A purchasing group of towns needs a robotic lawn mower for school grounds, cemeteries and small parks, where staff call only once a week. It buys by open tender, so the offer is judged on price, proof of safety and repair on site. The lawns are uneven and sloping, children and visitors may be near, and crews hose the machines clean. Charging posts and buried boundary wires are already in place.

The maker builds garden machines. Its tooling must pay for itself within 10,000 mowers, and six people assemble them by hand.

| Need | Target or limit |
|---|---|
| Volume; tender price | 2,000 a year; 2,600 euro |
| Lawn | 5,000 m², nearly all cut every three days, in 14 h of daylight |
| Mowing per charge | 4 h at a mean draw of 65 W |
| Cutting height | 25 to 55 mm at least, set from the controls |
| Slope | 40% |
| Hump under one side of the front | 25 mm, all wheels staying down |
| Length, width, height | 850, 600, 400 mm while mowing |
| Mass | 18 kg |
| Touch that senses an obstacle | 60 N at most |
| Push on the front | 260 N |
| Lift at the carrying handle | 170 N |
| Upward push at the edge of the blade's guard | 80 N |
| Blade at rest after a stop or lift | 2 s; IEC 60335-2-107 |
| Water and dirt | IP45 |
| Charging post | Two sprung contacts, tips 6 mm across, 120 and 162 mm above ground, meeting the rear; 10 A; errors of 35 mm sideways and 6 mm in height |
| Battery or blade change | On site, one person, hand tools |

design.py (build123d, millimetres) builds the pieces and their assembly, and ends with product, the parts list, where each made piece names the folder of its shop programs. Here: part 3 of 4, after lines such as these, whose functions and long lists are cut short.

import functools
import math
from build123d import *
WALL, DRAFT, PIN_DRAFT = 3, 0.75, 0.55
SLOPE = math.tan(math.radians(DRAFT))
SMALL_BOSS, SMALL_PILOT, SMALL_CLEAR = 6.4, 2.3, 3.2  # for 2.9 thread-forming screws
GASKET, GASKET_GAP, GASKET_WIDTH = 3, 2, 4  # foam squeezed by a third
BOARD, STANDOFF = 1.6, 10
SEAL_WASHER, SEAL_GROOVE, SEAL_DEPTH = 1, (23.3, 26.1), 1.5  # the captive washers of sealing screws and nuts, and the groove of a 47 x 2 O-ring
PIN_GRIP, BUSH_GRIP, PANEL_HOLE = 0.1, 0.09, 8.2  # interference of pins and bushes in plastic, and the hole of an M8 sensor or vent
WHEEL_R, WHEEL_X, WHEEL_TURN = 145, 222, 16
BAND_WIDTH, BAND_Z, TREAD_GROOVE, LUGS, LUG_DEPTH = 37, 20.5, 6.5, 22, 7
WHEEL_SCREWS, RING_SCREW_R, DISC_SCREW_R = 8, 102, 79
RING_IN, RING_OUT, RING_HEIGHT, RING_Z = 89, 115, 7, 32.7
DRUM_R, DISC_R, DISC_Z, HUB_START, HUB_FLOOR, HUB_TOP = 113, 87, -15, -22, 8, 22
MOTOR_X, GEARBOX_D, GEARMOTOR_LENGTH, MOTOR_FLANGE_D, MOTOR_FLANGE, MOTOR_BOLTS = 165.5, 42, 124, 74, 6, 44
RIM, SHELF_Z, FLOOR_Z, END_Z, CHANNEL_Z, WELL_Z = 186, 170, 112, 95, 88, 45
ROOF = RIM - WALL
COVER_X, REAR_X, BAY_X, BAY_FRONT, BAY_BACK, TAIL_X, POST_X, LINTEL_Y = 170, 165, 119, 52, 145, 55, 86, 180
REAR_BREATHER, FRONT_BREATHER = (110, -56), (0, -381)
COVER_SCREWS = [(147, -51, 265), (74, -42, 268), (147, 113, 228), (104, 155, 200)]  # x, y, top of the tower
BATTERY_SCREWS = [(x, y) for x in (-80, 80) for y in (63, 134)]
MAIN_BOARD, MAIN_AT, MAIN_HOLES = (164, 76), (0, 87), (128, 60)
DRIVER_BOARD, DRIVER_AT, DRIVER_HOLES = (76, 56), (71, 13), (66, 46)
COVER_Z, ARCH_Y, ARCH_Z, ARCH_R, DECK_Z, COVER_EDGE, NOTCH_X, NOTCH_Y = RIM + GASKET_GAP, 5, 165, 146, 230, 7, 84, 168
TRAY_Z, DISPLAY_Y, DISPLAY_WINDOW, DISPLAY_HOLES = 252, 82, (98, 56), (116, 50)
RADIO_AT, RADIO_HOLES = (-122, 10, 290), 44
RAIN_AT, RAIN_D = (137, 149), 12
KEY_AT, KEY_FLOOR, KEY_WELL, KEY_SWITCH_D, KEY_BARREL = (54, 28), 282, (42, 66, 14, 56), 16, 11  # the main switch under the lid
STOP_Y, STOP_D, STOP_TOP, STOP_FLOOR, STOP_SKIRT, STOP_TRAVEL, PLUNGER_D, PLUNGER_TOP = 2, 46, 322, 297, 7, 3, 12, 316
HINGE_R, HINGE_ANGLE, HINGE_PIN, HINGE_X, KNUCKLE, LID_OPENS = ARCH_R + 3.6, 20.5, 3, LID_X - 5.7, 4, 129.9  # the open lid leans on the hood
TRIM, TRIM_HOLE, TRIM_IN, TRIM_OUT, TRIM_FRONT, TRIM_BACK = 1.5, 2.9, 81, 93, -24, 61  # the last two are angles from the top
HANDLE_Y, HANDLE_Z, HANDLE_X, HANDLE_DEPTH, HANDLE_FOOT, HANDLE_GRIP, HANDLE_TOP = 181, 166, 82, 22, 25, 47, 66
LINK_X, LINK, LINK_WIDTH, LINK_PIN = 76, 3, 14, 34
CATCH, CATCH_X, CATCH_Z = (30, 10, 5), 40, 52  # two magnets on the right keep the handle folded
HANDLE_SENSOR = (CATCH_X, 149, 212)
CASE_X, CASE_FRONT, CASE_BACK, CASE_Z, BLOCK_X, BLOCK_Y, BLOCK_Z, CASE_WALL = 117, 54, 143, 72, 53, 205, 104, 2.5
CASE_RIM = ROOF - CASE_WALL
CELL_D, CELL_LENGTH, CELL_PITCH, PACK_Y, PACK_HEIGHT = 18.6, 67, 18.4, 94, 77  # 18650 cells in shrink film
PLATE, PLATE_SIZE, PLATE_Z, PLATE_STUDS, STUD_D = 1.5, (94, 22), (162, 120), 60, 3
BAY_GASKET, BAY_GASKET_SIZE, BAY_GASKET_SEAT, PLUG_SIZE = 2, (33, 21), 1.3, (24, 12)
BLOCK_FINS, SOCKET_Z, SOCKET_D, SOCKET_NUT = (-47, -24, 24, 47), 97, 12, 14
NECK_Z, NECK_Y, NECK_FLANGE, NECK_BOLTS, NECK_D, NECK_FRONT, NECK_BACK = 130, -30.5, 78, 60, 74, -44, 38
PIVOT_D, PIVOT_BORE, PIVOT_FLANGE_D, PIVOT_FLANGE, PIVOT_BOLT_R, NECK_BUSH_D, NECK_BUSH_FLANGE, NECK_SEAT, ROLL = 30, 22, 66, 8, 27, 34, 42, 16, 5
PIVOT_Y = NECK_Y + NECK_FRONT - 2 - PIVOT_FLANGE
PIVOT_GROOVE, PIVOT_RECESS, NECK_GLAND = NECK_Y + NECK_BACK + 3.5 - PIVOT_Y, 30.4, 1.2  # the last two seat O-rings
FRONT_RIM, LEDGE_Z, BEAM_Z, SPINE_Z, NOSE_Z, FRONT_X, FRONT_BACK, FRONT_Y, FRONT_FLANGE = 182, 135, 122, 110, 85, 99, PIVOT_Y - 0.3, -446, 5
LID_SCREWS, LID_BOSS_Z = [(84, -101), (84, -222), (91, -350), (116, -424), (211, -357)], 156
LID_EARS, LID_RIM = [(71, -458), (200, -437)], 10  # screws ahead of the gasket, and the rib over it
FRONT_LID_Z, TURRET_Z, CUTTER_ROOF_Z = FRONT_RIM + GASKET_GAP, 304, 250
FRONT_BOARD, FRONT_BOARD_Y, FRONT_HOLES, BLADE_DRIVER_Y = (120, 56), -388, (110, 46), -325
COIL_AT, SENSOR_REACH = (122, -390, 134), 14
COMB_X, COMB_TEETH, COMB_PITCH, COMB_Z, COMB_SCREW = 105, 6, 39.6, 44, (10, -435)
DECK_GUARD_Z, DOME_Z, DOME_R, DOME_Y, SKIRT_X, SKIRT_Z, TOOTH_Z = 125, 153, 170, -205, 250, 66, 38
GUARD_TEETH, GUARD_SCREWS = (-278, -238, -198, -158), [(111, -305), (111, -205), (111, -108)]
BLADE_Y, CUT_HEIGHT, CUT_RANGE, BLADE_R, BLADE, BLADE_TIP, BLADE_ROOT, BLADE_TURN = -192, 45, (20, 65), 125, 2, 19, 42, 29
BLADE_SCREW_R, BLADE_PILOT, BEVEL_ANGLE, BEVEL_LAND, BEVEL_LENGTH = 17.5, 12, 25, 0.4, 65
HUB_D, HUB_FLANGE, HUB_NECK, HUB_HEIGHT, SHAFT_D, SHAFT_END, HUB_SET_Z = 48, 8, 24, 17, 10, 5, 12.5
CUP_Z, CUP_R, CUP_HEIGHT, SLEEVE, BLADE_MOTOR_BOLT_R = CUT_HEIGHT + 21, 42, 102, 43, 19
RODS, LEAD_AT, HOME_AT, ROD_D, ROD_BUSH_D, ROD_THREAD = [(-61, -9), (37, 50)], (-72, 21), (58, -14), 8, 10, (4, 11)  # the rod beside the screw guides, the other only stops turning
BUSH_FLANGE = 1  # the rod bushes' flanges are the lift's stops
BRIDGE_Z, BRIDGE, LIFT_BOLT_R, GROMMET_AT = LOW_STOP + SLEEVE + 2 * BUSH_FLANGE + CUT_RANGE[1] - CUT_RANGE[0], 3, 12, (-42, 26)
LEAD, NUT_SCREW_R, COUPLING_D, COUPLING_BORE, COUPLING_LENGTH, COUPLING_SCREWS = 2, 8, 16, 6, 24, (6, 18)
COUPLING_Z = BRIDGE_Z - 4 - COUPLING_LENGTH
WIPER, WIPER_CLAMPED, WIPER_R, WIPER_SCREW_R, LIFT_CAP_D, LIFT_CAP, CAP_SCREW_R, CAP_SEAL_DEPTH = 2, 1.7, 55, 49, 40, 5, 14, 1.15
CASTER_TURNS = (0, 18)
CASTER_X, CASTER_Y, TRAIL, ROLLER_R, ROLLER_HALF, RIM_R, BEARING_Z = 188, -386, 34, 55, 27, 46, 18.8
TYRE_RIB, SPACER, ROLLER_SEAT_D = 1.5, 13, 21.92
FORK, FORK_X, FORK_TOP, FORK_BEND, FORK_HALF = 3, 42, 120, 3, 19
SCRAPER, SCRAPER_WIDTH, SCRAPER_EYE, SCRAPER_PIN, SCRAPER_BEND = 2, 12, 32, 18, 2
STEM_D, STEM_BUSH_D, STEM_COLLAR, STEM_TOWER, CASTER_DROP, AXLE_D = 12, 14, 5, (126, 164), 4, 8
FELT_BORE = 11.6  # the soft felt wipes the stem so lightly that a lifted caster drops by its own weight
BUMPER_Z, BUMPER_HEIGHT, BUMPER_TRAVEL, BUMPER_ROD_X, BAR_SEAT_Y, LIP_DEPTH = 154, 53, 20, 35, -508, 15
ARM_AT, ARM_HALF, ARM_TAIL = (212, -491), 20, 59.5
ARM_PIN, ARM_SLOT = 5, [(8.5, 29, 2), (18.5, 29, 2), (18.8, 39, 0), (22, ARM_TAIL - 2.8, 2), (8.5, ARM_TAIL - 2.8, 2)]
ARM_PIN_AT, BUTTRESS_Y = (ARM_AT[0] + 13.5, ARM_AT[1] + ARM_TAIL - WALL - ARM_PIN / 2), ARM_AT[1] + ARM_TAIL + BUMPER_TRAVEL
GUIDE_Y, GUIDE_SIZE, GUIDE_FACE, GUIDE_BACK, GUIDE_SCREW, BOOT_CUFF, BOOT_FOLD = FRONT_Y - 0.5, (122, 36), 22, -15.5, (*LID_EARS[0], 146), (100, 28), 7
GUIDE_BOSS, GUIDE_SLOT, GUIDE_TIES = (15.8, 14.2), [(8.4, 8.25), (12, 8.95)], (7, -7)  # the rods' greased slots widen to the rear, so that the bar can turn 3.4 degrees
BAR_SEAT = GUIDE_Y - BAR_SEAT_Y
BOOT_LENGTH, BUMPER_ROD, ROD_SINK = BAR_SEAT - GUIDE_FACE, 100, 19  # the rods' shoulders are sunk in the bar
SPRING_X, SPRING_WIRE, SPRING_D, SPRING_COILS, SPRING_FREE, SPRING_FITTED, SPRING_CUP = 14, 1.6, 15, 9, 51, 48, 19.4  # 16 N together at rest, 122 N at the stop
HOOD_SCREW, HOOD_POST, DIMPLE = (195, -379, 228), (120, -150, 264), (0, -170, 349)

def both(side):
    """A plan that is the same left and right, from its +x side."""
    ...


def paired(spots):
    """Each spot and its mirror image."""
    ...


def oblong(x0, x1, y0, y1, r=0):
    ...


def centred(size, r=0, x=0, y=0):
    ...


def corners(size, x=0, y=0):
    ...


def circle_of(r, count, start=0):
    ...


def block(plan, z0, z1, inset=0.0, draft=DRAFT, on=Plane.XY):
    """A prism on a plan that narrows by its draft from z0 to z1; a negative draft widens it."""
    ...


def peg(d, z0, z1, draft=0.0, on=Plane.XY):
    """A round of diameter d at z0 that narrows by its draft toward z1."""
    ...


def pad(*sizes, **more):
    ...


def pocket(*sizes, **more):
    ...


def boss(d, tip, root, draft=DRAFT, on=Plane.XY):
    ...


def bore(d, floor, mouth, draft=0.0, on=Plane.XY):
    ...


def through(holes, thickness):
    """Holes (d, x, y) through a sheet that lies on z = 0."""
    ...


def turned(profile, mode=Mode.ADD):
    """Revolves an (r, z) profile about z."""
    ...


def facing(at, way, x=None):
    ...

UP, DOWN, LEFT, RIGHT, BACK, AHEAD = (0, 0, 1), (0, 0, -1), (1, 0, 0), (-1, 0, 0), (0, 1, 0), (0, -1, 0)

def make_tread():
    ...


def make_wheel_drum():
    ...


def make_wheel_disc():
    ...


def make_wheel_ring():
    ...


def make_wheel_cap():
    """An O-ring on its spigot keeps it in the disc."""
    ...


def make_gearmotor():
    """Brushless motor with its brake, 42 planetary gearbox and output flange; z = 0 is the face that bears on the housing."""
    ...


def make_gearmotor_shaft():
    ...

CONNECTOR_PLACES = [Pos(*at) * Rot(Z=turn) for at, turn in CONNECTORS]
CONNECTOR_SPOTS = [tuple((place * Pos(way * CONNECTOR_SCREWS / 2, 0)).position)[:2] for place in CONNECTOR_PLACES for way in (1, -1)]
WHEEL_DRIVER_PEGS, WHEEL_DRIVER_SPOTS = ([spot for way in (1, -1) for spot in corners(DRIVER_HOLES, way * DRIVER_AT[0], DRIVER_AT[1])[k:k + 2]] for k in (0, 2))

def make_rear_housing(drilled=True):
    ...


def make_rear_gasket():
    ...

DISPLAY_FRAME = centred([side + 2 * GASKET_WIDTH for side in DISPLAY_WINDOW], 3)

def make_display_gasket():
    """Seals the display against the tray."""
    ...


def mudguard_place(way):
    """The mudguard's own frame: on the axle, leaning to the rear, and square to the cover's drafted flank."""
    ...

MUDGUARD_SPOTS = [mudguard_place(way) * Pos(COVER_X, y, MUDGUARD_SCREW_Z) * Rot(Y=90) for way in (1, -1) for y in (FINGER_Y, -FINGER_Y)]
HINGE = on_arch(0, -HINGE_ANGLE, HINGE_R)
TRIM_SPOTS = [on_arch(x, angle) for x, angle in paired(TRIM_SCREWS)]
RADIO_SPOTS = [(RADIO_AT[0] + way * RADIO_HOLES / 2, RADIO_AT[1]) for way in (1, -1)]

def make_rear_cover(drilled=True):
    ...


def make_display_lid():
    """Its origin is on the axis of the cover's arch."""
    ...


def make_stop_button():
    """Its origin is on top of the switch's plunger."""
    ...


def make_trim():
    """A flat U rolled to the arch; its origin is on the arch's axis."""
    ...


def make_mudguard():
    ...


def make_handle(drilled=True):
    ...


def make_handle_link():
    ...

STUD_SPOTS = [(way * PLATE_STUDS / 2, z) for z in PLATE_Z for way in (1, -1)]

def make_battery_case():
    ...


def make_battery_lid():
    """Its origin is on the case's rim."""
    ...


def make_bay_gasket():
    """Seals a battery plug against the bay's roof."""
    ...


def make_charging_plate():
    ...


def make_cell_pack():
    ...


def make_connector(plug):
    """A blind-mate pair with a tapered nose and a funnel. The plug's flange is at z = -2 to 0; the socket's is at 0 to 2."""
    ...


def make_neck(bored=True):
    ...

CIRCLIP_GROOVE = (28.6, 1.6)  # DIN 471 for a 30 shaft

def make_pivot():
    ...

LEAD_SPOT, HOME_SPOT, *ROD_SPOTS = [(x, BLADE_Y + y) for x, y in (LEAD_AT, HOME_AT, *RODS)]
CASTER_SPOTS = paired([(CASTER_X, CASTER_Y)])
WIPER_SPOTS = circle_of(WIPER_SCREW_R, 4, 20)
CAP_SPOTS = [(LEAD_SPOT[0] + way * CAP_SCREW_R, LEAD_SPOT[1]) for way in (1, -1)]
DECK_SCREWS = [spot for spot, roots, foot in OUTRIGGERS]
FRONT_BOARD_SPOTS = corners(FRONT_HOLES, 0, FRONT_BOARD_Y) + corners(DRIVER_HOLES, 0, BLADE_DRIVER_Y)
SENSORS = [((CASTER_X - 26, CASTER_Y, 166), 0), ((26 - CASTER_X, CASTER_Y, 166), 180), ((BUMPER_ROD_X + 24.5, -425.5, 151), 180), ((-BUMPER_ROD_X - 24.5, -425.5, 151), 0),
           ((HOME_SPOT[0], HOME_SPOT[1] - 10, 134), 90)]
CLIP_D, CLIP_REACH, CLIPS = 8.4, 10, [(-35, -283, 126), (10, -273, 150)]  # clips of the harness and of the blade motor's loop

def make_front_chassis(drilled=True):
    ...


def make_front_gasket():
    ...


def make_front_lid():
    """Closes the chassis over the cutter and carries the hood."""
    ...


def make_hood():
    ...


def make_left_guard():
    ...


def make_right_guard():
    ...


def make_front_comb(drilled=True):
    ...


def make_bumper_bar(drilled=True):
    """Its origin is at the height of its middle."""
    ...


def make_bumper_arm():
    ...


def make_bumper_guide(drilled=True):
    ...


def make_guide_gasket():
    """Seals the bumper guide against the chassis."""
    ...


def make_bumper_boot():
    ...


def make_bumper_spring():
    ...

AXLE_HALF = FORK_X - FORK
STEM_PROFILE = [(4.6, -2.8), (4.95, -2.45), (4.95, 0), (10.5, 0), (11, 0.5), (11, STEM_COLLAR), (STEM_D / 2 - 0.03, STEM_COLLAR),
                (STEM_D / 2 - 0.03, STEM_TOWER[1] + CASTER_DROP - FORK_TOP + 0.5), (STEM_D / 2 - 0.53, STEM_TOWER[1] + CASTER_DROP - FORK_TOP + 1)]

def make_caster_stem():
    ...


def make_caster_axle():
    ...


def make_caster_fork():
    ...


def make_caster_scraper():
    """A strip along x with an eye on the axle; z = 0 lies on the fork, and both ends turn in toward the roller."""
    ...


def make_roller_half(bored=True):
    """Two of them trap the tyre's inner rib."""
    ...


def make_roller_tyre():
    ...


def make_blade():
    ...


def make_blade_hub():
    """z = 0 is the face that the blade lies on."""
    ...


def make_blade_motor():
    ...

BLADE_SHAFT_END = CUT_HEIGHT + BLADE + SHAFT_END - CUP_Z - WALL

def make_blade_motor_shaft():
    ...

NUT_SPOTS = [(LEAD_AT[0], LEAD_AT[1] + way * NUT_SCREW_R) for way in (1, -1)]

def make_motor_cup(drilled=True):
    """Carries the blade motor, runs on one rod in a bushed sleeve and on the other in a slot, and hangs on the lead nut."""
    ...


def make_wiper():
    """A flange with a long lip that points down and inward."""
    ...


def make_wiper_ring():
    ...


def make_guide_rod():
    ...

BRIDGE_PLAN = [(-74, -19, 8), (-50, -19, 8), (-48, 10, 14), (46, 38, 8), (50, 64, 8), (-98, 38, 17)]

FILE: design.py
BRIDGE_HOLES = [(12.2, *LEAD_AT), (8, *GROMMET_AT), *((4.5, *rod) for rod in RODS), *((3.4, LEAD_AT[0] + x, LEAD_AT[1] + y) for x, y in circle_of(LIFT_BOLT_R, 2, 45))]


def make_lift_bridge():
    with BuildPart() as bridge:
        pad(BRIDGE_PLAN, 0, BRIDGE, draft=0)
        through(BRIDGE_HOLES, BRIDGE)
    return bridge.part


COUPLING_PROFILE = [(COUPLING_D / 2 - 0.5, 0), (COUPLING_D / 2, 0.5), (COUPLING_D / 2, COUPLING_LENGTH - 0.5), (COUPLING_D / 2 - 0.5, COUPLING_LENGTH)]


def make_lift_coupling():
    with BuildPart() as coupling:
        turned([(COUPLING_BORE / 2, 0), *COUPLING_PROFILE, (COUPLING_BORE / 2, COUPLING_LENGTH)])
        with Locations(*((0, 0, z) for z in COUPLING_SCREWS)):
            bore(4, 0, COUPLING_D, on=Plane.YZ)
    return coupling.part


LIFT_CAP_BUTTON = [(3.5, -LIFT_CAP - 2), (4, -LIFT_CAP - 1.5), (4, -LIFT_CAP)]
LIFT_CAP_PROFILE = [(LIFT_CAP_D / 2 - 1, -LIFT_CAP), (LIFT_CAP_D / 2, 1 - LIFT_CAP), (LIFT_CAP_D / 2, -0.3), (LIFT_CAP_D / 2 - 0.3, 0)]
LIFT_CAP_RECESS = (15, 3)


def make_lift_cap():
    with BuildPart() as cap:
        turned([(0, LIFT_CAP_BUTTON[0][1]), *LIFT_CAP_BUTTON, *LIFT_CAP_PROFILE, (0, 0)])
        bore(LIFT_CAP_RECESS[0], -LIFT_CAP_RECESS[1], 0)  # clears the lead screw's end and clip
        with GridLocations(2 * CAP_SCREW_R, 0, 2, 1):
            bore(SMALL_CLEAR, -LIFT_CAP, 0)
    return cap.part


def make_lift_motor():
    with BuildPart() as motor:
        turned([(3.05, -2), (6, -2), (6, 0), (16, 0), (16, 26), (14, 26), (14, 60, 2), (0, 60), (0, 12), (3.05, 12)])
        with PolarLocations(LIFT_BOLT_R, 2, 45):
            bore(3, 0, 7)
    return motor.part


def make_lift_motor_shaft():
    end = COUPLING_Z + COUPLING_LENGTH / 2 - BRIDGE_Z - BRIDGE
    with BuildPart() as shaft:
        boss(5.98, end + 0.5, 11.95, 0)
        pocket(oblong(2.5, 4, -4, 4), end, -5, draft=0)
    return shaft.part


def make_lead_screw():
    """Tr8 x 2 with a 6 journal at each end and a groove for a DIN 6799 clip; z = 0 is the underside of its bearing."""
    neck, top = COUPLING_Z - SPINE_Z, COUPLING_Z + COUPLING_LENGTH / 2 - 0.5 - SPINE_Z
    with BuildPart() as screw:
        turned([(0, -2.2), (2.995, -2.2), (2.995, -0.8), (2.5, -0.8), (2.5, -0.05), (2.995, -0.05), (2.995, 6), (4, 6), (4, neck), (2.99, neck), (2.99, top), (0, top)])
        pocket(oblong(2.5, 4, -4, 4), neck + 1, top, draft=0)
    return screw.part


def make_lead_nut():
    with BuildPart() as nut:
        turned([(4.05, -10), (5.1, -10), (5.1, 0), (11, 0), (11, 3.5), (4.05, 3.5)])
        with PolarLocations(NUT_SCREW_R, 4):
            bore(3.5, 0, 3.5)
    return nut.part

# Boards. Each plug is given by its first pin.

MAIN_PLUGS = {"battery": (72, 15), "main switch": (75, -10), "left drive": (38, -31), "right drive": (15, -31), "front": (-14, -31),
              "radio": (-56, 32), "display": (-44, 32), "stop": (-27, 32), "pack": (-12, 32), "handle": (36, 32), "rain": (50, 32)}
DRIVER_PLUGS = {"bus in": (-31.5, -10), "bus on": (31.5, 10), "motor": (-3.96, -21.5), "halls": (-26, 23.5)}
FRONT_PLUGS = {"bus": (-8, 21), "lift": (-42, 22), "left coil": (48, 6), "right coil": (-50, 6), "left caster": (46, -6), "right caster": (-50, -6), "left bumper": (34, -22), "right bumper": (-10, -22), "home": (36, 22)}


def bare_board(size, holes):
    with BuildPart() as board:
        pad(centred(size, 3), 0, BOARD, draft=0)
        with Locations(*corners(holes)):
            bore(SMALL_CLEAR, 0, BOARD)
    return board.part


def make_main_board():
    return bare_board(MAIN_BOARD, MAIN_HOLES)


def make_driver_board():
    return bare_board(DRIVER_BOARD, DRIVER_HOLES)


def make_front_board():
    return bare_board(FRONT_BOARD, FRONT_HOLES)


# Bought parts

SEALING_NUTS = [(5, 8, 6.2, 10), (4, 7, 5, 9), (3, 5.5, 2.4, 8), (2.5, 5, 2, 6)]  # thread, flats, height, washer


def make_round(profile):
    with BuildPart() as part:
        turned(profile)
    return part.part


def make_ring(inside, outside, length):
    return make_round(oblong(inside / 2, outside / 2, 0, length))


def make_pin(d, length):
    return make_round([(0, 0), (0.4 * d, 0), (d / 2, d / 10), (d / 2, length - d / 10), (0.4 * d, length), (0, length)])


def make_bush(inside, outside, flange, thick, length):
    """A flanged polymer bush; its flange stands on z = 0."""
    return make_round([(inside / 2, thick), (flange / 2, thick), (flange / 2, 0), (outside / 2, 0), (outside / 2, thick - length), (inside / 2, thick - length)])


def make_screw(d, length, head, height, crown, point):
    """A screw whose head narrows to its crown, and whose shank ends in a point or a chamfer of that length."""
    shoulder = height * (0.9 if crown > 0.8 * head else 0.55 if crown > 0.6 * head else 0.2)
    with BuildPart() as screw:
        turned([(0, -length), (max(d / 2 - point * (0.5 if point > 1 else 1), d / 10), -length), (d / 2, point - length), (d / 2, 0), (head / 2, 0), (head / 2, shoulder), (crown / 2, height), (0, height)])
        with BuildSketch(Plane.XY.offset(height)):
            RegularPolygon(0.3 * d, 6, major_radius=False)
        extrude(amount=-height / 2, mode=Mode.SUBTRACT)
    return screw.part


def make_tapping_screw(d, length):
    return make_screw(d, length, round(1.9 * d, 1), round(0.83 * d, 1), 1.25 * d, 0.8 * d)


def make_button_screw(d, length):
    return make_screw(d, length, round(1.9 * d, 1) if d < 6 else 10.5, 0.55 * d, 0.76 * d, 0.12 * d)


def make_cap_screw(d, length):
    head = {3: 5.5, 4: 7, 5: 8.5}[d]
    return make_screw(d, length, head, d, 0.9 * head, 0.12 * d)


def make_set_screw(d, length):
    return make_round([(0, -length), (0.39 * d, -length), (d / 2, 0.12 * d - length), (d / 2, 0), (0, 0)])


def make_nut(d, flats, height):
    with BuildPart() as nut:
        with BuildSketch():
            RegularPolygon(flats / 2, 6, major_radius=False)
            Circle(d / 2, mode=Mode.SUBTRACT)
        extrude(amount=height)
    return nut.part


def make_sealing(fastener, d, washer):
    """A screw or nut on its captive bonded washer, which stands on z = 0."""
    with BuildPart() as sealing:
        add(Pos(Z=SEAL_WASHER) * fastener)
        turned(oblong(d / 2, washer / 2, 0, SEAL_WASHER))
    return sealing.part


def make_o_ring(inside, cord):
    with BuildPart() as ring:
        Torus((inside + cord) / 2, cord / 2)
    return ring.part


def make_circlip():
    with BuildPart() as clip:
        turned(oblong(CIRCLIP_GROOVE[0] / 2, 18.5, 0, 1.5))
        pocket(oblong(-2, 2, 0, 20), 0, 1.5, draft=0)
    return clip.part


def make_e_clip():
    with BuildPart() as clip:
        turned(oblong(2.5, 5.5, 0, 0.7))
        pocket(oblong(0, 6, -2.05, 2.05), 0, 0.7, draft=0)
    return clip.part


def make_cable_clip():
    """A P-clip: its tab lies on z = 0, and its ring runs along y."""
    ring = Plane((CLIP_REACH, 0, CLIP_D / 2 + 1.2), z_dir=BACK)
    with BuildPart() as clip:
        pad(oblong(-4, CLIP_REACH, -4, 4, 1), 0, 2, draft=0)
        boss(CLIP_D + 2.4, -4, 4, 0, ring)
        bore(CLIP_D, -4, 4, on=ring)
        bore(SMALL_CLEAR, 0, 2)
    return clip.part


def make_catch_magnet():
    with BuildPart() as magnet:
        pad(centred(CATCH[:2]), 0, CATCH[2], draft=0)
    return magnet.part


def make_shoulder_screw():
    """ISO 7379, shoulder 8, thread M6."""
    return make_round([(0, -BUMPER_ROD - 11), (3, -BUMPER_ROD - 11), (3, -BUMPER_ROD), (3.99, -BUMPER_ROD), (3.99, 0), (6.5, 0), (6.5, 5.5, 0.5), (0, 5.5)])


def make_hall_switch():
    with BuildPart() as switch:
        pad(oblong(-4, SENSOR_REACH, -4, 4, 1), 0, 2, draft=0)
        pad(oblong(4, SENSOR_REACH, -4, 4, 1), 2, 6, draft=0)
        bore(SMALL_CLEAR, 0, 2)
    return switch.part


def make_wire_coil():
    with BuildPart() as coil:
        pad(oblong(-4, 16, -5, 5, 2), 0, 2, draft=0)
        with Locations((12, 0)):
            boss(14, -8, 16, 0)
        bore(SMALL_CLEAR, 0, 2)
    return coil.part


def make_display():
    """z = 0 is the face that lies on the cover's bosses."""
    with BuildPart() as display:
        pad(centred((126, 64), 3), -2, 0, draft=0)
        pad(DISPLAY_FRAME, 0, 9 - GASKET_GAP, draft=0)
        pad(centred(DISPLAY_WINDOW, 3), -8, 11, 0.2, 0)
        with Locations(*corners(DISPLAY_HOLES)):
            bore(SMALL_CLEAR, -2, 0)
    return display.part


def make_radio():
    with BuildPart() as radio:
        pad(centred((RADIO_HOLES + 8, 40), 3), -2, 0, draft=0)
        pad(centred((30, 34), 2), -7, 8, draft=0)
        with GridLocations(RADIO_HOLES, 0, 2, 1):
            bore(SMALL_CLEAR, -2, 0)
    return radio.part


def make_stop_switch():
    return make_round([(0, -34), (10, -34), (10, -14), (11, -14), (11, 0), (14, 0), (14, 2, 1), (PLUNGER_D / 2 + 0.05, 2), (PLUNGER_D / 2 + 0.05, -10 - STOP_TRAVEL), (0, -10 - STOP_TRAVEL)])


def make_stop_plunger():
    return make_round(oblong(0, PLUNGER_D / 2, -10, PLUNGER_TOP - STOP_FLOOR))


def make_main_switch():
    r, barrel = KEY_SWITCH_D / 2, KEY_BARREL / 2 + 0.05
    with BuildPart() as switch:
        turned([(0, -30), (r - 0.8, -30), (r - 0.8, -14), (r, -14), (r, 0), (r + 1.5, 0), (r + 1.5, 3, 1), (barrel, 3), (barrel, -12), (0, -12)])
        add(block(oblong(-1, r, -1, r), -11, -7, draft=0) & peg(2 * r - 2, -11, -7), mode=Mode.SUBTRACT)  # the barrel's quarter turn
    return switch.part


def make_main_switch_key():
    """The key in its barrel, turned to on."""
    with BuildPart() as key:
        boss(KEY_BARREL, -11.95, 3, 0)
        pad(oblong(0, KEY_SWITCH_D / 2 - 1.3, -0.95, 0.95), -10.9, -7.1, draft=0)
        pad(both([(3, 3, 0), (3, 6, 1), (8, 8, 3), (8, 20, 5)]), -1.2, 1.2, draft=0, on=Plane.YZ)
    return key.part


def make_panel_part(head, height, shank, length):
    """A round sensor, socket or breather whose head stands on z = 0."""
    return make_round([(0, -length), (shank / 2, -length), (shank / 2, 0), (head / 2, 0), (head / 2, height, height / 3), (0, height)])


def make_service_socket():
    with BuildPart() as socket:
        add(make_panel_part(18, 4, SOCKET_D, 16))
        with Locations((11, 0), (-11, 0)):
            pocket(centred((6, 18)), 0, 4, draft=0)  # flats for a 16 spanner
        bore(10, -6, 4)
        with PolarLocations(2.5, 3, 90):
            boss(1.5, 1, -6, 0)
    return socket.part


def make_grommet():
    return make_round([(2.2, -1.5), (5.2, -1.5, 0.8), (5.2, 0), (4, 0), (4, BRIDGE), (5.2, BRIDGE), (5.2, BRIDGE + 1.5, 0.8), (2.2, BRIDGE + 1.5)])


def make_foam_pad():
    with BuildPart() as foam:
        pad(centred((104, 40), 3), 0, 6, draft=0)
    return foam.part


# Places

SIDES = (1, -1)  # left, right
WHEELS = [Pos(way * WHEEL_X, 0, WHEEL_R) * Rot(Y=way * 90) * Rot(Z=WHEEL_TURN) for way in SIDES]
GEARMOTORS = [Pos(way * MOTOR_X, 0, WHEEL_R) * Rot(Y=way * 90) for way in SIDES]
FLIP = Rot(X=180)
NECK = Pos(0, NECK_Y, NECK_Z) * Rot(X=-90)
PIVOT = Pos(0, PIVOT_Y, NECK_Z) * Rot(X=-90)
HANDLE = Pos(0, HANDLE_Y, HANDLE_Z)
ARCH = Pos(0, ARCH_Y, ARCH_Z)
CUP = Pos(0, BLADE_Y, CUP_Z)
SPINDLE = Pos(0, BLADE_Y, CUT_HEIGHT) * Rot(Z=BLADE_TURN)
CASTERS = [Pos(*spot) * Rot(Z=turn) for spot, turn in zip(CASTER_SPOTS, CASTER_TURNS)]
AXLE_ENDS = [caster * Pos(0, -TRAIL, ROLLER_R) * Rot(Y=way * 90) for caster in CASTERS for way in SIDES]
GUIDE = Pos(0, GUIDE_Y, BUMPER_Z) * Rot(X=90)
BUMPER_RODS, BUMPER_SPRINGS = ([GUIDE * Pos(way * x, 0, z) for way in SIDES] for x, z in ((BUMPER_ROD_X, BAR_SEAT + ROD_SINK), (SPRING_X, GUIDE_FACE)))
ARM_Z = BUMPER_Z - BUMPER_HEIGHT / 2 + WALL + 0.25 + ARM_HALF
MOTOR_BOLT_SPOTS = [place * Pos(x, y) for place in GEARMOTORS for x, y in corners((MOTOR_BOLTS, MOTOR_BOLTS))]
NECK_BOLT_SPOTS = [NECK * Pos(x, y) for x, y in corners((NECK_BOLTS, NECK_BOLTS))]
PIVOT_BOLT_SPOTS = [PIVOT * Pos(x, y) for x, y in circle_of(PIVOT_BOLT_R, 4, 45)]
PLATE_Y = BLOCK_Y + 0.3
IN_HANDLE = HANDLE * Pos(0, WALL + 0.2 - HANDLE_DEPTH / 2, HANDLE_FOOT + 15) * Rot(X=-DRAFT) * facing((0, 0, CATCH_Z - HANDLE_FOOT - 15), BACK, LEFT)
IN_COVER = Pos(0, NOTCH_Y - WALL, COVER_Z) * Rot(X=DRAFT) * facing((0, 0, HANDLE_Z + CATCH_Z - COVER_Z), AHEAD, LEFT)
CATCHES = [Pos(X=-CATCH_X) * IN_HANDLE, Pos(X=-CATCH_X) * IN_COVER, Pos(X=CATCH_X) * IN_HANDLE]
KEY = Pos(*KEY_AT, KEY_FLOOR)
BREATHERS = [Pos(*REAR_BREATHER, SHELF_Z) * FLIP, Pos(*FRONT_BREATHER, FRONT_LID_Z + WALL)]
SENSOR_PLACES = [Pos(*at) * Rot(Z=turn) for at, turn in [*SENSORS, (HANDLE_SENSOR, 90)]]
COIL_PLACES = [Pos(*at) * Rot(Z=turn) for at, turn in zip(paired([COIL_AT]), (0, 180))]
MAIN_Z, WHEEL_DRIVER_Z, NOSE_BOARD_Z = RIM + 16, WELL_Z + WALL + STANDOFF, NOSE_Z + WALL + STANDOFF


def on_wall(spot, rim, proud, half):
    """Where a nut or head of that half width lies inside a drafted wall, behind a face that stands proud of it."""
    return spot * Pos(Z=WALL + proud + (rim - spot.position.Z + half) * SLOPE)


TRIM_SEATS = [spot * Pos(Z=-WALL - 0.04) * FLIP for spot in TRIM_SPOTS]
MUDGUARD_SEATS = [spot * Pos(Z=-WALL) * FLIP for spot in MUDGUARD_SPOTS]
COVER_SEATS = [Pos(x, y, z - WALL) * FLIP for x, y, z in paired(COVER_SCREWS)]
LID_SEATS = [Pos(x, y, LID_BOSS_Z - WALL) * FLIP for x, y in paired(LID_SCREWS)]
ROD_SEATS = [Pos(x, y, SPINE_Z) * FLIP for x, y in ROD_SPOTS]
GEARMOTOR_SEATS = [on_wall(spot * FLIP, RIM, MOTOR_X - REAR_X, 5) for spot in MOTOR_BOLT_SPOTS]
NECK_SEATS = [on_wall(spot, RIM, 0.5, 5) for spot in NECK_BOLT_SPOTS]
PIVOT_SEATS = [on_wall(spot * FLIP, FRONT_RIM, PIVOT_Y - FRONT_BACK, 5) for spot in PIVOT_BOLT_SPOTS]
STUD_SEATS = [on_wall(facing((x, PLATE_Y, z), AHEAD, LEFT), CASE_RIM, CASE_WALL - WALL + 0.3, 4) for x, z in STUD_SPOTS]


def named(piece, *numbers):
    """Names of copies: the first so many, or from one number to another."""
    return [f"{piece}-{k}" for k in range(numbers[0] if numbers[1:] else 1, numbers[-1] + 1)]


if __name__ == "__main__":
    tread, drum, disc, ring, cap = make_tread(), make_wheel_drum(), make_wheel_disc(), make_wheel_ring(), make_wheel_cap()
    gearmotor, gearmotor_shaft, flange_seal = make_gearmotor(), make_gearmotor_shaft(), make_o_ring(47, 2)
    mudguard, link, plate, plug, socket, driver = make_mudguard(), make_handle_link(), make_charging_plate(), make_connector(True), make_connector(False), make_driver_board()
    fork, scraper, stem, axle, roller_half, tyre = make_caster_fork(), make_caster_scraper(), make_caster_stem(), make_caster_axle(), make_roller_half(), make_roller_tyre()
    arm, spring, shoulder_screw, rod, hall_switch, coil = make_bumper_arm(), make_bumper_spring(), make_shoulder_screw(), make_guide_rod(), make_hall_switch(), make_wire_coil()
    neck_bush, stem_bush = make_bush(PIVOT_D + 0.06, NECK_BUSH_D + BUSH_GRIP, NECK_BUSH_FLANGE, 2, NECK_SEAT), make_bush(STEM_D + 0.06, STEM_BUSH_D + BUSH_GRIP, 20, 1, 12)
    rod_bush, breather, m8_nut = make_bush(ROD_D + 0.06, ROD_BUSH_D + BUSH_GRIP, 15, BUSH_FLANGE, 10), make_panel_part(12, 5, 8, 8), make_nut(8, 11, 3)
    inner_608, outer_608, spacer = make_ring(8, 12.5, 7), make_ring(12.6, 22, 7), make_ring(8.2, 12, SPACER)
    stem_magnet, rod_magnet, stud = make_ring(6.4, 20, 4), make_ring(8.1, 14, 3), make_round([(0, 0), (2.25, 0), (2.25, 0.8), (STUD_D / 2, 0.8), (STUD_D / 2, 10), (0, 10)])
    tapping, small_tapping, long_tapping = make_tapping_screw(4.2, 13), make_tapping_screw(2.9, 9.5), make_tapping_screw(4.2, 16)
    m5_nut, m4_nut, m3_nut, m2_nut = (make_sealing(make_nut(d, flats, height), d, washer) for d, flats, height, washer in SEALING_NUTS)
    m6_washer, m5_washer, m5_insert, m6_insert = make_ring(6.4, 12, 1.6), make_ring(5.3, 20, 1.2), make_round(oblong(2.5, 3, -8, 0)), make_round(oblong(3, 3.5, -10, 0))
    m6x16, m6x12, m5x12, m5x10, m4x14, m4x10 = (make_button_screw(*size) for size in ((6, 16), (6, 12), (5, 12), (5, 10), (4, 14), (4, 10)))
    m3x5, m3x8, m2x10, m5x20, set_screw = make_button_screw(3, 5), make_button_screw(3, 8), make_button_screw(2.5, 10), make_cap_screw(5, 20), make_set_screw(4, 5)
    hinge_pin, handle_pin, link_pin, m5x22 = make_pin(HINGE_PIN, 8), make_pin(4, 32), make_pin(3, 12), make_cap_screw(5, 22)
    sealing_tapping, sealing_m4x10, arm_pin = make_sealing(long_tapping, 4.2, 9), make_sealing(m4x10, 4, 9), make_pin(ARM_PIN, 24)
    cap_ring, felt, catch, cable_clip, bay_gasket = make_o_ring(13, 1.5), make_ring(FELT_BORE, STEM_BUSH_D, 4), make_catch_magnet(), make_cable_clip(), make_bay_gasket()

    assembly = Compound(children=[
        Location() * make_rear_housing(),  # Rear housing-1
        Location((0, 0, RIM)) * make_rear_gasket(),  # Rear gasket-1
        *[place * breather for place in BREATHERS],  # Breather
        *[place * Pos(Z=-WALL) * FLIP * m8_nut for place in BREATHERS],  # Breather nut
        Location() * make_rear_cover(),  # Rear cover-1
        *[seat * sealing_tapping for seat in COVER_SEATS],  # Cover screw
        ARCH * make_display_lid(),  # Display lid-1
        *[HINGE * Rot(Y=way * 90) * Pos(Z=HINGE_X - KNUCKLE) * hinge_pin for way in SIDES],  # Lid pin
        ARCH * make_trim(),  # Trim-1
        *[spot * Pos(Z=TRIM) * m2x10 for spot in TRIM_SPOTS],  # Trim screw
        *[seat * m2_nut for seat in TRIM_SEATS],  # Trim nut
        Location((0, DISPLAY_Y, TRAY_Z - WALL - 9)) * make_display(),  # Display-1
        Location((0, DISPLAY_Y, TRAY_Z - WALL - GASKET_GAP)) * make_display_gasket(),  # Display gasket-1
        *[Pos(x, y, TRAY_Z - WALL - 11) * FLIP * small_tapping for x, y in corners(DISPLAY_HOLES, 0, DISPLAY_Y)],  # Display screw
        Location(RADIO_AT) * make_radio(),  # Radio module-1
        *[Pos(x, y, RADIO_AT[2] - 2) * FLIP * small_tapping for x, y in RADIO_SPOTS],  # Radio screw
        Location((*RAIN_AT, DECK_Z)) * make_panel_part(RAIN_D, 1, 8, 14),  # Rain sensor-1
        Location((*RAIN_AT, DECK_Z - WALL)) * FLIP * m8_nut,  # Rain sensor nut-1
        Location((0, STOP_Y, STOP_FLOOR)) * make_stop_switch(),  # Stop switch-1
        Location((0, STOP_Y, STOP_FLOOR)) * make_stop_plunger(),  # Stop plunger-1
        Location((0, STOP_Y, STOP_FLOOR - WALL)) * FLIP * make_nut(22, 26, 4),  # Stop switch nut-1
        Location((0, STOP_Y, PLUNGER_TOP)) * make_stop_button(),  # Stop button-1
        KEY * make_main_switch(),  # Main switch-1
        KEY * make_main_switch_key(),  # Main switch key-1
        KEY * Pos(Z=-WALL) * FLIP * make_nut(KEY_SWITCH_D, 19, 3),  # Main switch nut-1
        *[mudguard_place(way) * mudguard for way in SIDES],  # Mudguard
        *[spot * Pos(Z=WALL) * m4x14 for spot in MUDGUARD_SPOTS],  # Mudguard screw
        *[seat * m4_nut for seat in MUDGUARD_SEATS],  # Mudguard nut
        HANDLE * make_handle(),  # Handle-1
        *[HANDLE * Pos(way * LINK_X - LINK / 2, 0) * Plane.YZ.location * link for way in SIDES],  # Handle link
        *[HANDLE * Rot(Y=way * 90) * Pos(-way * LINK_PIN, 0, LINK_X - 6) * link_pin for way in SIDES],  # Link pin
        *[HANDLE * Rot(Y=way * 90) * Pos(Z=TAIL_X + 0.5) * handle_pin for way in SIDES],  # Handle pin
        *[place * catch for place in CATCHES],  # Handle magnet

        *[place * Rot(Z=turn) * gearmotor for place, turn in zip(GEARMOTORS, (0, 180))],  # Wheel gearmotor
        *[place * Rot(Z=WHEEL_TURN) * gearmotor_shaft for place in GEARMOTORS],  # Wheel shaft
        *[place * Pos(Z=SEAL_DEPTH / 2) * flange_seal for place in (*GEARMOTORS, NECK * FLIP, CUP * Pos(Z=WALL) * FLIP)],  # Flange seal
        *[spot * Pos(Z=MOTOR_FLANGE) * m5x20 for spot in MOTOR_BOLT_SPOTS],  # Gearmotor bolt
        *[seat * m5_nut for seat in GEARMOTOR_SEATS],  # Gearmotor nut
        *[wheel * disc for wheel in WHEELS],  # Wheel disc
        *[wheel * drum for wheel in WHEELS],  # Wheel drum
        *[wheel * side * Pos(Z=BAND_Z) * tread for wheel in WHEELS for side in (Location(), FLIP)],  # Tread
        *[wheel * side * Pos(Z=RING_Z) * ring for wheel in WHEELS for side in (Location(), FLIP)],  # Wheel ring
        *[wheel * side * Pos(x, y, RING_Z + WALL) * tapping for wheel in WHEELS for side in (Location(), FLIP) for x, y in circle_of(RING_SCREW_R, WHEEL_SCREWS)],  # Ring screw
        *[wheel * Pos(x, y, DISC_Z + WALL) * tapping for wheel in WHEELS for x, y in circle_of(DISC_SCREW_R, WHEEL_SCREWS, 22.5)],  # Disc screw
        *[wheel * Pos(Z=HUB_FLOOR) * m6_washer for wheel in WHEELS],  # Wheel washer
        *[wheel * Pos(Z=HUB_FLOOR + 1.6) * m6x16 for wheel in WHEELS],  # Wheel screw
        *[wheel * Pos(Z=HUB_TOP) * cap for wheel in WHEELS],  # Wheel cap
        *[wheel * Pos(Z=HUB_TOP - 2.75) * cap_ring for wheel in WHEELS],  # Cap ring

        Location((*MAIN_AT, MAIN_Z)) * make_main_board(),  # Main board-1
        *[Pos(x, y, MAIN_Z + BOARD) * small_tapping for x, y in corners(MAIN_HOLES, *MAIN_AT)],  # Main board screw
        *[Pos(*at) * driver for at in (*paired([(*DRIVER_AT, WHEEL_DRIVER_Z)]), (0, BLADE_DRIVER_Y, NOSE_BOARD_Z))],  # Driver board
        *[Pos(x, y, WHEEL_DRIVER_Z + BOARD) * small_tapping for x, y in WHEEL_DRIVER_SPOTS],  # Driver screw
        *[Pos(Z=RIM + 8) * place * socket for place in CONNECTOR_PLACES],  # Bay socket
        *[Pos(x, y, RIM + 10) * small_tapping for x, y in CONNECTOR_SPOTS],  # Socket screw

        *[Pos(x, y, ROOF) * FLIP * m5_insert for x, y in BATTERY_SCREWS],  # Battery insert
        Location() * make_battery_case(),  # Battery case-1
        Location((0, 0, CASE_RIM)) * make_battery_lid(),  # Battery lid-1
        Location((0, PACK_Y, CASE_Z + CASE_WALL)) * make_cell_pack(),  # Cell pack-1
        Location((0, PACK_Y, CASE_Z + CASE_WALL + PACK_HEIGHT)) * make_foam_pad(),  # Cell pad-1
        *[Pos(Z=CASE_RIM - 8) * place * plug for place in CONNECTOR_PLACES],  # Battery plug
        *[Pos(x, y, CASE_RIM - 10) * FLIP * small_tapping for x, y in CONNECTOR_SPOTS],  # Plug screw
        *[facing((0, PLATE_Y, z), BACK, LEFT) * plate for z in PLATE_Z],  # Charging plate
        *[facing((x, PLATE_Y, z), AHEAD) * stud for x, z in STUD_SPOTS],  # Plate stud
        *[seat * m3_nut for seat in STUD_SEATS],  # Plate nut
        *[Pos(Z=ROOF - BAY_GASKET_SEAT) * place * bay_gasket for place in CONNECTOR_PLACES],  # Bay gasket
        facing((0, PLATE_Y, SOCKET_Z), BACK) * make_service_socket(),  # Service socket-1
        on_wall(facing((0, PLATE_Y, SOCKET_Z), AHEAD, LEFT), CASE_RIM, CASE_WALL - WALL + 0.3, 8) * Rot(Z=30) * make_nut(SOCKET_D, SOCKET_NUT, 3),  # Service socket nut-1
        *[Pos(x, y, CASE_RIM - WALL) * FLIP * m5x12 for x, y in BATTERY_SCREWS],  # Battery screw

        NECK * make_neck(),  # Neck-1
        *[NECK * end * neck_bush for end in (Pos(Z=NECK_FRONT) * FLIP, Pos(Z=NECK_BACK))],  # Neck bush
        *[spot * Pos(Z=-4) * FLIP * m5x20 for spot in NECK_BOLT_SPOTS],  # Neck bolt
        *[seat * m5_nut for seat in NECK_SEATS],  # Neck nut
        NECK * Pos(Z=NECK_FRONT + NECK_SEAT - 0.4) * make_o_ring(29, 2.5),  # Neck seal-1
        PIVOT * Pos(Z=SEAL_DEPTH / 2) * make_o_ring(26, 2),  # Pivot seal-1
        PIVOT * make_pivot(),  # Pivot-1
        *[spot * Pos(Z=PIVOT_FLANGE) * m5x22 for spot in PIVOT_BOLT_SPOTS],  # Pivot bolt
        *[seat * m5_nut for seat in PIVOT_SEATS],  # Pivot nut
        PIVOT * Pos(Z=PIVOT_GROOVE - 1.05) * make_ring(PIVOT_D + 0.1, NECK_BUSH_FLANGE, 1),  # Pivot washer-1
        PIVOT * Pos(Z=PIVOT_GROOVE + 0.05) * make_circlip(),  # Pivot circlip-1

        Location() * make_front_chassis(),  # Front chassis-1
        Location((0, 0, FRONT_RIM)) * make_front_gasket(),  # Front gasket-1
        Location() * make_front_lid(),  # Front lid-1
        *[seat * sealing_tapping for seat in LID_SEATS],  # Front lid screw
        *[Pos(x, y, FRONT_LID_Z + WALL) * long_tapping for x, y in paired(LID_EARS)],  # Lid ear screw
        Location() * make_hood(),  # Hood-1
        *[Pos(x, y, z + WALL) * long_tapping for x, y, z in paired([HOOD_SCREW])],  # Hood screw
        *[Pos(x, y, z - WALL) * FLIP * long_tapping for x, y, z in paired([HOOD_POST])],  # Hood post screw
        Location() * make_left_guard(),  # Left guard-1
        Location() * make_right_guard(),  # Right guard-1
        *[Pos(x, y, z) * FLIP * long_tapping for spots, z in ((GUARD_SCREWS, DOME_Z - WALL), (DECK_SCREWS, DECK_GUARD_Z)) for x, y in paired(spots)],  # Guard screw
        Location() * make_front_comb(),  # Front comb-1
        *[Pos(x, y, LEDGE_Z - 3.1) * FLIP * long_tapping for x, y in paired([COMB_SCREW])],  # Comb screw
        Location((0, FRONT_BOARD_Y, NOSE_BOARD_Z)) * make_front_board(),  # Front board-1
        *[Pos(x, y, NOSE_BOARD_Z + BOARD) * small_tapping for x, y in FRONT_BOARD_SPOTS],  # Nose board screw
        *[place * coil for place in COIL_PLACES],  # Wire coil
        *[place * hall_switch for place in SENSOR_PLACES],  # Hall switch
        *[place * Pos(Z=2) * small_tapping for place in COIL_PLACES + SENSOR_PLACES],  # Sensor screw
        *[Pos(at) * Rot(Z=180) * cable_clip for at in CLIPS],  # Cable clip
        *[Pos(at) * Pos(Z=2) * small_tapping for at in CLIPS],  # Clip screw

        Location((0, 0, BUMPER_Z)) * make_bumper_bar(),  # Bumper bar-1
        *[Pos(way * ARM_AT[0], ARM_AT[1], ARM_Z) * Rot(Y=90 - way * 90) * arm for way in SIDES],  # Bumper arm
        *[Pos(x, y, BUMPER_Z - BUMPER_HEIGHT / 2 + 0.1) * FLIP * long_tapping for x, y in paired([ARM_AT])],  # Arm screw
        *[Pos(x, y, FRONT_RIM) * FLIP * arm_pin for x, y in paired([ARM_PIN_AT])],  # Arm pin
        GUIDE * make_bumper_guide(),  # Bumper guide-1
        *[Pos(x, y, z - 3.15) * FLIP * long_tapping for x, y, z in paired([GUIDE_SCREW])],  # Guide screw
        GUIDE * Pos(Z=GASKET_GAP - GASKET) * make_guide_gasket(),  # Guide gasket-1
        *[on_wall(GUIDE * Pos(0, y) * FLIP, FRONT_RIM, FRONT_Y - GUIDE_Y, 4) * long_tapping for y in GUIDE_TIES],  # Guide tie screw
        GUIDE * Pos(Z=GUIDE_FACE) * make_bumper_boot(),  # Bumper boot-1
        *[place * spring for place in BUMPER_SPRINGS],  # Bumper spring
        *[place * FLIP * m6_insert for place in BUMPER_RODS],  # Bumper insert
        *[place * Pos(Z=-BUMPER_ROD) * FLIP * shoulder_screw for place in BUMPER_RODS],  # Bumper rod
        *[place * Pos(Z=-BUMPER_ROD) * rod_magnet for place in BUMPER_RODS],  # Bumper magnet

        *[caster * fork for caster in CASTERS],  # Caster fork
        *[caster * Pos(Z=FORK_TOP) * stem for caster in CASTERS],  # Caster stem
        *[caster * Pos(Z=FORK_TOP - FORK - 1.6) * m6_washer for caster in CASTERS],  # Fork washer
        *[caster * Pos(Z=FORK_TOP - FORK - 1.6) * FLIP * m6x12 for caster in CASTERS],  # Fork screw
        *[caster * end * stem_bush for caster in CASTERS for end in (Pos(Z=STEM_TOWER[0]) * FLIP, Pos(Z=STEM_TOWER[1]))],  # Stem bush
        *[caster * Pos(Z=STEM_TOWER[0] + 11) * felt for caster in CASTERS],  # Stem seal
        *[caster * Pos(Z=FORK_TOP + STEM_PROFILE[-1][1]) * stem_magnet for caster in CASTERS],  # Stem magnet
        *[caster * Pos(Z=FORK_TOP + STEM_PROFILE[-1][1] + 4) * m6x12 for caster in CASTERS],  # Stem screw
        *[end * axle for end in AXLE_ENDS[::2]],  # Caster axle
        *[end * tyre for end in AXLE_ENDS[::2]],  # Roller tyre
        *[end * roller_half for end in AXLE_ENDS],  # Roller half
        *[end * Pos(Z=BEARING_Z) * inner_608 for end in AXLE_ENDS],  # Roller bearing inner
        *[end * Pos(Z=BEARING_Z) * outer_608 for end in AXLE_ENDS],  # Roller bearing outer
        *[end * Pos(Z=AXLE_HALF - SPACER) * spacer for end in AXLE_ENDS],  # Axle spacer
        *[end * Pos(Z=FORK_X) * Rot(Z=90) * scraper for end in AXLE_ENDS],  # Caster scraper

        *[end * Pos(Z=FORK_X + SCRAPER) * m5_washer for end in AXLE_ENDS],  # Axle washer
        *[end * Pos(Z=FORK_X + SCRAPER + 1.2) * m5x12 for end in AXLE_ENDS],  # Axle screw
        *[end * Pos(0, SCRAPER_PIN, FORK_X + SCRAPER) * m3x5 for end in AXLE_ENDS],  # Scraper screw

        CUP * make_motor_cup(),  # Motor cup-1
        CUP * Pos(Z=WALL) * make_blade_motor(),  # Blade motor-1
        CUP * Pos(Z=WALL) * Rot(Z=BLADE_TURN) * make_blade_motor_shaft(),  # Blade motor shaft-1
        *[CUP * Pos(x, y) * FLIP * m4x10 for x, y in circle_of(BLADE_MOTOR_BOLT_R, 4)],  # Blade motor screw
        SPINDLE * Pos(Z=BLADE) * make_blade_hub(),  # Blade hub-1
        SPINDLE * Pos(SHAFT_D / 2 + 4, 0, BLADE + HUB_SET_Z) * Rot(Y=90) * set_screw,  # Hub set screw-1
        SPINDLE * FLIP * make_button_screw(5, 16),  # Hub screw-1
        SPINDLE * make_blade(),  # Blade-1
        *[SPINDLE * Pos(x, y) * FLIP * m5x10 for x, y in circle_of(BLADE_SCREW_R, 4, 45)],  # Blade screw
        *[CUP * Pos(*RODS[0], CUP_HEIGHT) * end * rod_bush for end in (FLIP, Pos(Z=SLEEVE))],  # Rod bush
        CUP * Pos(*HOME_AT, CUP_HEIGHT) * make_round(oblong(0, 4, 0, 3)),  # Home magnet-1
        CUP * Pos(*LEAD_AT, CUP_HEIGHT + WALL) * make_lead_nut(),  # Lead nut-1
        *[CUP * Pos(x, y, CUP_HEIGHT + WALL + 3.5) * small_tapping for x, y in NUT_SPOTS],  # Lead nut screw
        *[Pos(x, y, SPINE_Z + WALL) * rod for x, y in ROD_SPOTS],  # Guide rod
        *[place * sealing_m4x10 for place in (*ROD_SEATS, *(Pos(x, y, BRIDGE_Z + BRIDGE) for x, y in ROD_SPOTS))],  # Rod screw
        Location((0, BLADE_Y, BRIDGE_Z)) * make_lift_bridge(),  # Lift bridge-1
        Location((0, BLADE_Y, BRIDGE_Z)) * Pos(*GROMMET_AT) * make_grommet(),  # Grommet-1
        Location((*LEAD_SPOT, BRIDGE_Z + BRIDGE)) * make_lift_motor(),  # Lift motor-1
        Location((*LEAD_SPOT, BRIDGE_Z + BRIDGE)) * make_lift_motor_shaft(),  # Lift motor shaft-1
        *[Pos(*LEAD_SPOT) * Pos(x, y, BRIDGE_Z) * FLIP * m3x8 for x, y in circle_of(LIFT_BOLT_R, 2, 45)],  # Lift motor screw
        Location((*LEAD_SPOT, COUPLING_Z)) * make_lift_coupling(),  # Lift coupling-1
        *[Pos(*LEAD_SPOT) * Pos(7.5, 0, COUPLING_Z + z) * Rot(Y=90) * set_screw for z in COUPLING_SCREWS],  # Coupling set screw
        Location((*LEAD_SPOT, SPINE_Z)) * make_lead_screw(),  # Lead screw-1
        Location((*LEAD_SPOT, SPINE_Z)) * make_ring(6, 10.2, 6),  # Lift bearing inner-1
        Location((*LEAD_SPOT, SPINE_Z)) * make_ring(10.3, 19, 6),  # Lift bearing outer-1
        Location((*LEAD_SPOT, SPINE_Z - 0.77)) * make_e_clip(),  # Lead screw clip-1
        Location((*LEAD_SPOT, SPINE_Z + CAP_SEAL_DEPTH / 2)) * make_o_ring(19, 1.5),  # Lift cap seal-1
        Location((*LEAD_SPOT, SPINE_Z)) * make_lift_cap(),  # Lift cap-1
        *[Pos(x, y, SPINE_Z - LIFT_CAP) * FLIP * make_tapping_screw(2.9, 13) for x, y in CAP_SPOTS],  # Lift cap screw
        Location((0, BLADE_Y, SPINE_Z - WIPER)) * make_wiper(),  # Wiper-1
        Location((0, BLADE_Y, SPINE_Z - WIPER_CLAMPED)) * make_wiper_ring(),  # Wiper ring-1
        *[Pos(x, BLADE_Y + y, SPINE_Z - WIPER_CLAMPED - 2) * FLIP * small_tapping for x, y in WIPER_SPOTS],  # Wiper screw
    ])

    BLACK, SATIN = "black plastic", "#26272a plastic"
    made = {
        "Rear housing": ("PP-GF30", BLACK), "Rear gasket": ("foam", "black rubber"), "Rear cover": ("ASA", "#4d5356 plastic"), "Display lid": ("ASA", SATIN),
        "Display gasket": ("foam", "black rubber"), "Bay gasket": ("foam", "black rubber"), "Guide gasket": ("foam", "black rubber"),
        "Trim": ("aluminium 5052-H32", "aluminium"), "Stop button": ("PC", "#e01b1b plastic"), "Mudguard": ("PP-GF30", SATIN), "Handle": ("PA6-GF30", SATIN), "Handle link": ("stainless steel 304", "stainless steel"),
        "Wheel disc": ("PA6-GF30", BLACK), "Wheel drum": ("PA6-GF30", BLACK), "Wheel ring": ("PA6-GF30", SATIN), "Wheel cap": ("ASA", BLACK), "Tread": ("rubber EPDM", "black rubber"),
        "Main board": ("FR4", "green plastic"), "Driver board": ("FR4", "green plastic"), "Front board": ("FR4", "green plastic"),
        "Battery case": ("PC-ABS V0", SATIN), "Battery lid": ("PC-ABS V0", SATIN), "Charging plate": ("stainless steel 304", "stainless steel"),
        "Neck": ("PA6-GF30", BLACK), "Pivot": ("aluminium 6061-T6", "aluminium"),
        "Front chassis": ("PP-GF30", BLACK), "Front gasket": ("foam", "black rubber"), "Front lid": ("PP-GF30", BLACK), "Hood": ("ASA", "#d9dbe3 plastic"),
        "Left guard": ("PP-GF30", SATIN), "Right guard": ("PP-GF30", SATIN), "Front comb": ("PP", SATIN),
        "Bumper bar": ("PP", SATIN), "Bumper arm": ("PA6-GF30", SATIN), "Bumper guide": ("PA6", BLACK), "Bumper boot": ("rubber EPDM", "black rubber"), "Bumper spring": ("stainless steel 304", "stainless steel"),
        "Caster fork": ("stainless steel 304", "stainless steel"), "Caster scraper": ("stainless steel 304", "stainless steel"), "Caster stem": ("stainless steel 303", "stainless steel"),
        "Caster axle": ("stainless steel 303", "stainless steel"), "Roller half": ("PA6-GF30", SATIN), "Roller tyre": ("rubber EPDM", "black rubber"),
        "Motor cup": ("PA6-GF30", BLACK), "Blade hub": ("aluminium 6061-T6", "aluminium"), "Blade": ("stainless spring steel 301", "stainless steel"), "Guide rod": ("stainless steel 303", "stainless steel"),
        "Lift bridge": ("stainless steel 304", "stainless steel"), "Lift coupling": ("aluminium 6061-T6", "aluminium"), "Lift cap": ("aluminium 6061-T6", "aluminium"),
        "Wiper": ("rubber EPDM", "black rubber"), "Wiper ring": ("PA6-GF30", BLACK),
    }
    # Screws are A2 stainless; those in tapped holes and plain nuts carry a locking patch to DIN 267-28
    standard = {
        "TAPPING 4.2x16": ("Lid ear screw", "Hood screw", "Hood post screw", "Guard screw", "Comb screw", "Arm screw", "Guide screw", "Guide tie screw"),
        "TAPPING 4.2x13": ("Ring screw", "Disc screw"), "TAPPING 2.9x13": ("Lift cap screw",),
        "TAPPING 2.9x9.5": ("Display screw", "Radio screw", "Main board screw", "Driver screw", "Socket screw", "Plug screw", "Nose board screw", "Sensor screw", "Clip screw", "Lead nut screw", "Wiper screw"),
        "ISO4762 M5x20": ("Gearmotor bolt", "Neck bolt"), "ISO4762 M5x22": ("Pivot bolt",),
        "ISO7380 M6x16": ("Wheel screw",), "ISO7380 M6x12": ("Fork screw", "Stem screw"), "ISO7089 M6": ("Wheel washer", "Fork washer"),
        "ISO7380 M5x16": ("Hub screw",), "ISO7380 M5x12": ("Battery screw", "Axle screw"), "ISO7380 M5x10": ("Blade screw",),
        "ISO7380 M4x14": ("Mudguard screw",), "ISO7380 M4x10": ("Blade motor screw",), "ISO4026 M4x5": ("Hub set screw", "Coupling set screw"),
        "ISO7380 M3x8": ("Lift motor screw",), "ISO7380 M3x5": ("Scraper screw",), "ISO7380 M2.5x10": ("Trim screw",),
        "INSERT M5x8": ("Battery insert",), "INSERT M6x10": ("Bumper insert",), "MAGNET 8x3": ("Home magnet",), "DIN6799 5": ("Lead screw clip",),
        "ORING 47x2": ("Flange seal",), "ORING 29x2.5": ("Neck seal",), "ORING 26x2": ("Pivot seal",), "ORING 19x1.5": ("Lift cap seal",), "ORING 13x1.5": ("Cap ring",),
    }

    def unit(name, material, finish, grams, *threads, **more):
        return {"bought": name, "material": material, "finish": finish, "grams": grams, "threads": list(threads), **more}

    def thread(d, pitch, z0, z1, x=0, y=0, male=False):
        return {"male": male, "d": d, "pitch": pitch, "from": [x, y, z0], "to": [x, y, z1]}

    WHEEL_UNIT = "brushless gear motor 24 V 40 W with spring-applied brake 24 V 0.06 N m, Hall sensors, thermistor and keyed sockets, 42 mm planetary gearbox 150:1, sealed output flange"
    BLADE_UNIT = "brushless motor 24 V 120 W 2500 rpm with Hall sensors and thermistor, 57 mm, IP65 face with shaft seal"
    LIFT_UNIT = "DC gear motor 24 V 3 W 60 rpm with pulse encoder, 32 mm"
    STOP_UNIT = "push button switch 22 mm IP67 with panel seal, 2 NC, 24 V 3 A, spring return"
    KEY_UNIT = "key switch 16 mm IP67 with panel seal, 24 V 4 A, two detents, key free when off"
    LEAD_UNIT = "lead screw Tr8x2 with flange nut"
    ROLLER_BEARING, LIFT_BEARING = "sealed ball bearing 608-2RS, 8x22x7", "sealed ball bearing 626-2RS, 6x19x6"
    shaft_end = WHEEL_X + HUB_FLOOR - 4.2 - MOTOR_X
    SEALED = "with a captive EPDM-bonded sealing washer"
    sealing_nuts = [(0.8, 1.8, ("Gearmotor nut", "Neck nut", "Pivot nut")), (0.7, 1.3, ("Mudguard nut",)), (0.5, 0.6, ("Plate nut",)), (0.45, 0.4, ("Trim nut",))]
    units = {
        **{name: unit(f"lock nut M{d} {SEALED}", "stainless steel 304", "stainless steel", grams, thread(d, pitch, 0, SEAL_WASHER + height))
           for (d, flats, height, washer), (pitch, grams, names) in zip(SEALING_NUTS, sealing_nuts) for name in names},
        **{name: unit(f"thread-forming screw 4.2x16 {SEALED}", "stainless steel 304", "stainless steel", 2.2, thread(4.2, -1.4, 0, SEAL_WASHER - 16, male=True)) for name in ("Cover screw", "Front lid screw")},
        "Rod screw": unit(f"button head screw M4x10 {SEALED}", "stainless steel 304", "stainless steel", 1.6, thread(4, 0.7, 0, SEAL_WASHER - 10, male=True)),
        "Arm pin": unit("grooved pin ISO 8745 5x24", "stainless steel 303", "stainless steel", 3.7),
        "Lid pin": unit("grooved pin ISO 8741 3x8", "stainless steel 303", "stainless steel", 0.4),
        "Link pin": unit("grooved pin ISO 8740 3x12", "stainless steel 303", "stainless steel", 0.7),
        "Handle pin": unit("grooved pin ISO 8745 4x32", "stainless steel 303", "stainless steel", 3),
        "Plate stud": unit("weld stud ISO 13918 PT M3x10", "stainless steel 304", "stainless steel", 0.6, thread(STUD_D, 0.5, 1, 10, male=True)),
        "Handle magnet": unit("block magnet N42 30x10x5, epoxy coated", "steel", BLACK, 11),
        "Stem seal": unit(f"greased felt ring {FELT_BORE}x{STEM_BUSH_D}x4, soft grade SAE F-7", "felt", "dark grey plastic", 0.1),
        "Cable clip": unit("P-clip 8", "PA6", BLACK, 1),
        "Wheel gearmotor": unit(WHEEL_UNIT, "steel", "aluminium", 860),
        "Wheel shaft": unit(WHEEL_UNIT, "steel", "steel", 85, thread(6, 1, shaft_end, shaft_end - 16)),
        "Blade motor": unit(BLADE_UNIT, "steel", "zinc steel", 780, *(thread(4, 0.7, 0, 9, x, y) for x, y in circle_of(BLADE_MOTOR_BOLT_R, 4))),
        "Blade motor shaft": unit(BLADE_UNIT, "steel", "steel", 32, thread(5, 0.8, BLADE_SHAFT_END, BLADE_SHAFT_END + 14)),
        "Lift motor": unit(LIFT_UNIT, "steel", "zinc steel", 130, *(thread(3, 0.5, 0, 7, x, y) for x, y in circle_of(LIFT_BOLT_R, 2, 45))),
        "Lift motor shaft": unit(LIFT_UNIT, "steel", "steel", 8),
        "Lead screw": unit(LEAD_UNIT, "stainless steel 304", "stainless steel", 34),
        "Lead nut": unit(LEAD_UNIT, "brass", "brass", 12),
        "Stop switch": unit(STOP_UNIT, "PA6", BLACK, 22, thread(22, 1, 0, -14, male=True)),
        "Stop plunger": unit(STOP_UNIT, "PA6", BLACK, 4),
        "Stop switch nut": unit("panel nut M22x1", "brass", "chrome", 5, thread(22, 1, 0, 4)),
        "Main switch": unit(KEY_UNIT, "zinc", "chrome", 20, thread(KEY_SWITCH_D, 1, 0, -14, male=True)),
        "Main switch key": unit(KEY_UNIT, "brass", "chrome", 12),
        "Main switch nut": unit("panel nut M16x1", "brass", "chrome", 3, thread(KEY_SWITCH_D, 1, 0, 3)),
        "Cell pack": unit("lithium-ion pack 7S3P 18650, 25.9 V 10.35 Ah, with BMS protection, one-way charge port, 20 A fuse and thermistor", "PVC", "blue plastic", 1090),
        "Cell pad": unit("self-adhesive foam pad 104 x 40 x 6", "foam", "black rubber", 3),
        "Bay socket": unit("keyed blind-mate socket that floats 0.5 in its flange, 2 x 25 A and 4 signal contacts, sealed", "PA6", "#e8e2cf plastic", 9),
        "Battery plug": unit("keyed blind-mate plug, 2 x 25 A and 4 signal contacts, sealed", "PA6", "#e8e2cf plastic", 10),
        "Service socket": unit("socket M12 IP67 with panel seal, for the workshop charger, 30 V 5 A", "brass", "chrome", 12, thread(SOCKET_D, 1, 0, -16, male=True)),
        "Service socket nut": unit("panel nut M12x1", "brass", "chrome", 1.4, thread(SOCKET_D, 1, 0, 3)),
        "Display": unit("4.3 inch touch display 5 V 1 W with Bluetooth", "PC", "#101820 plastic", 120),
        "Radio module": unit("GNSS and GSM module 5 V 1 W with antennas", "ABS", BLACK, 30),
        "Rain sensor": unit("rain sensor M8 with panel seal, two electrodes, 3.3 V", "PA6", "dark grey plastic", 3, thread(8, 1, 0, -14, male=True)),
        "Rain sensor nut": unit("panel nut M8x1", "PA6", BLACK, 1, thread(8, 1, 0, 3)),
        "Hall switch": unit("potted unipolar Hall switch 5 V with flange, sensing along its length", "PA6", BLACK, 2),
        "Wire coil": unit("boundary wire pick-up coil 100 mH with flange", "PA6", BLACK, 12),
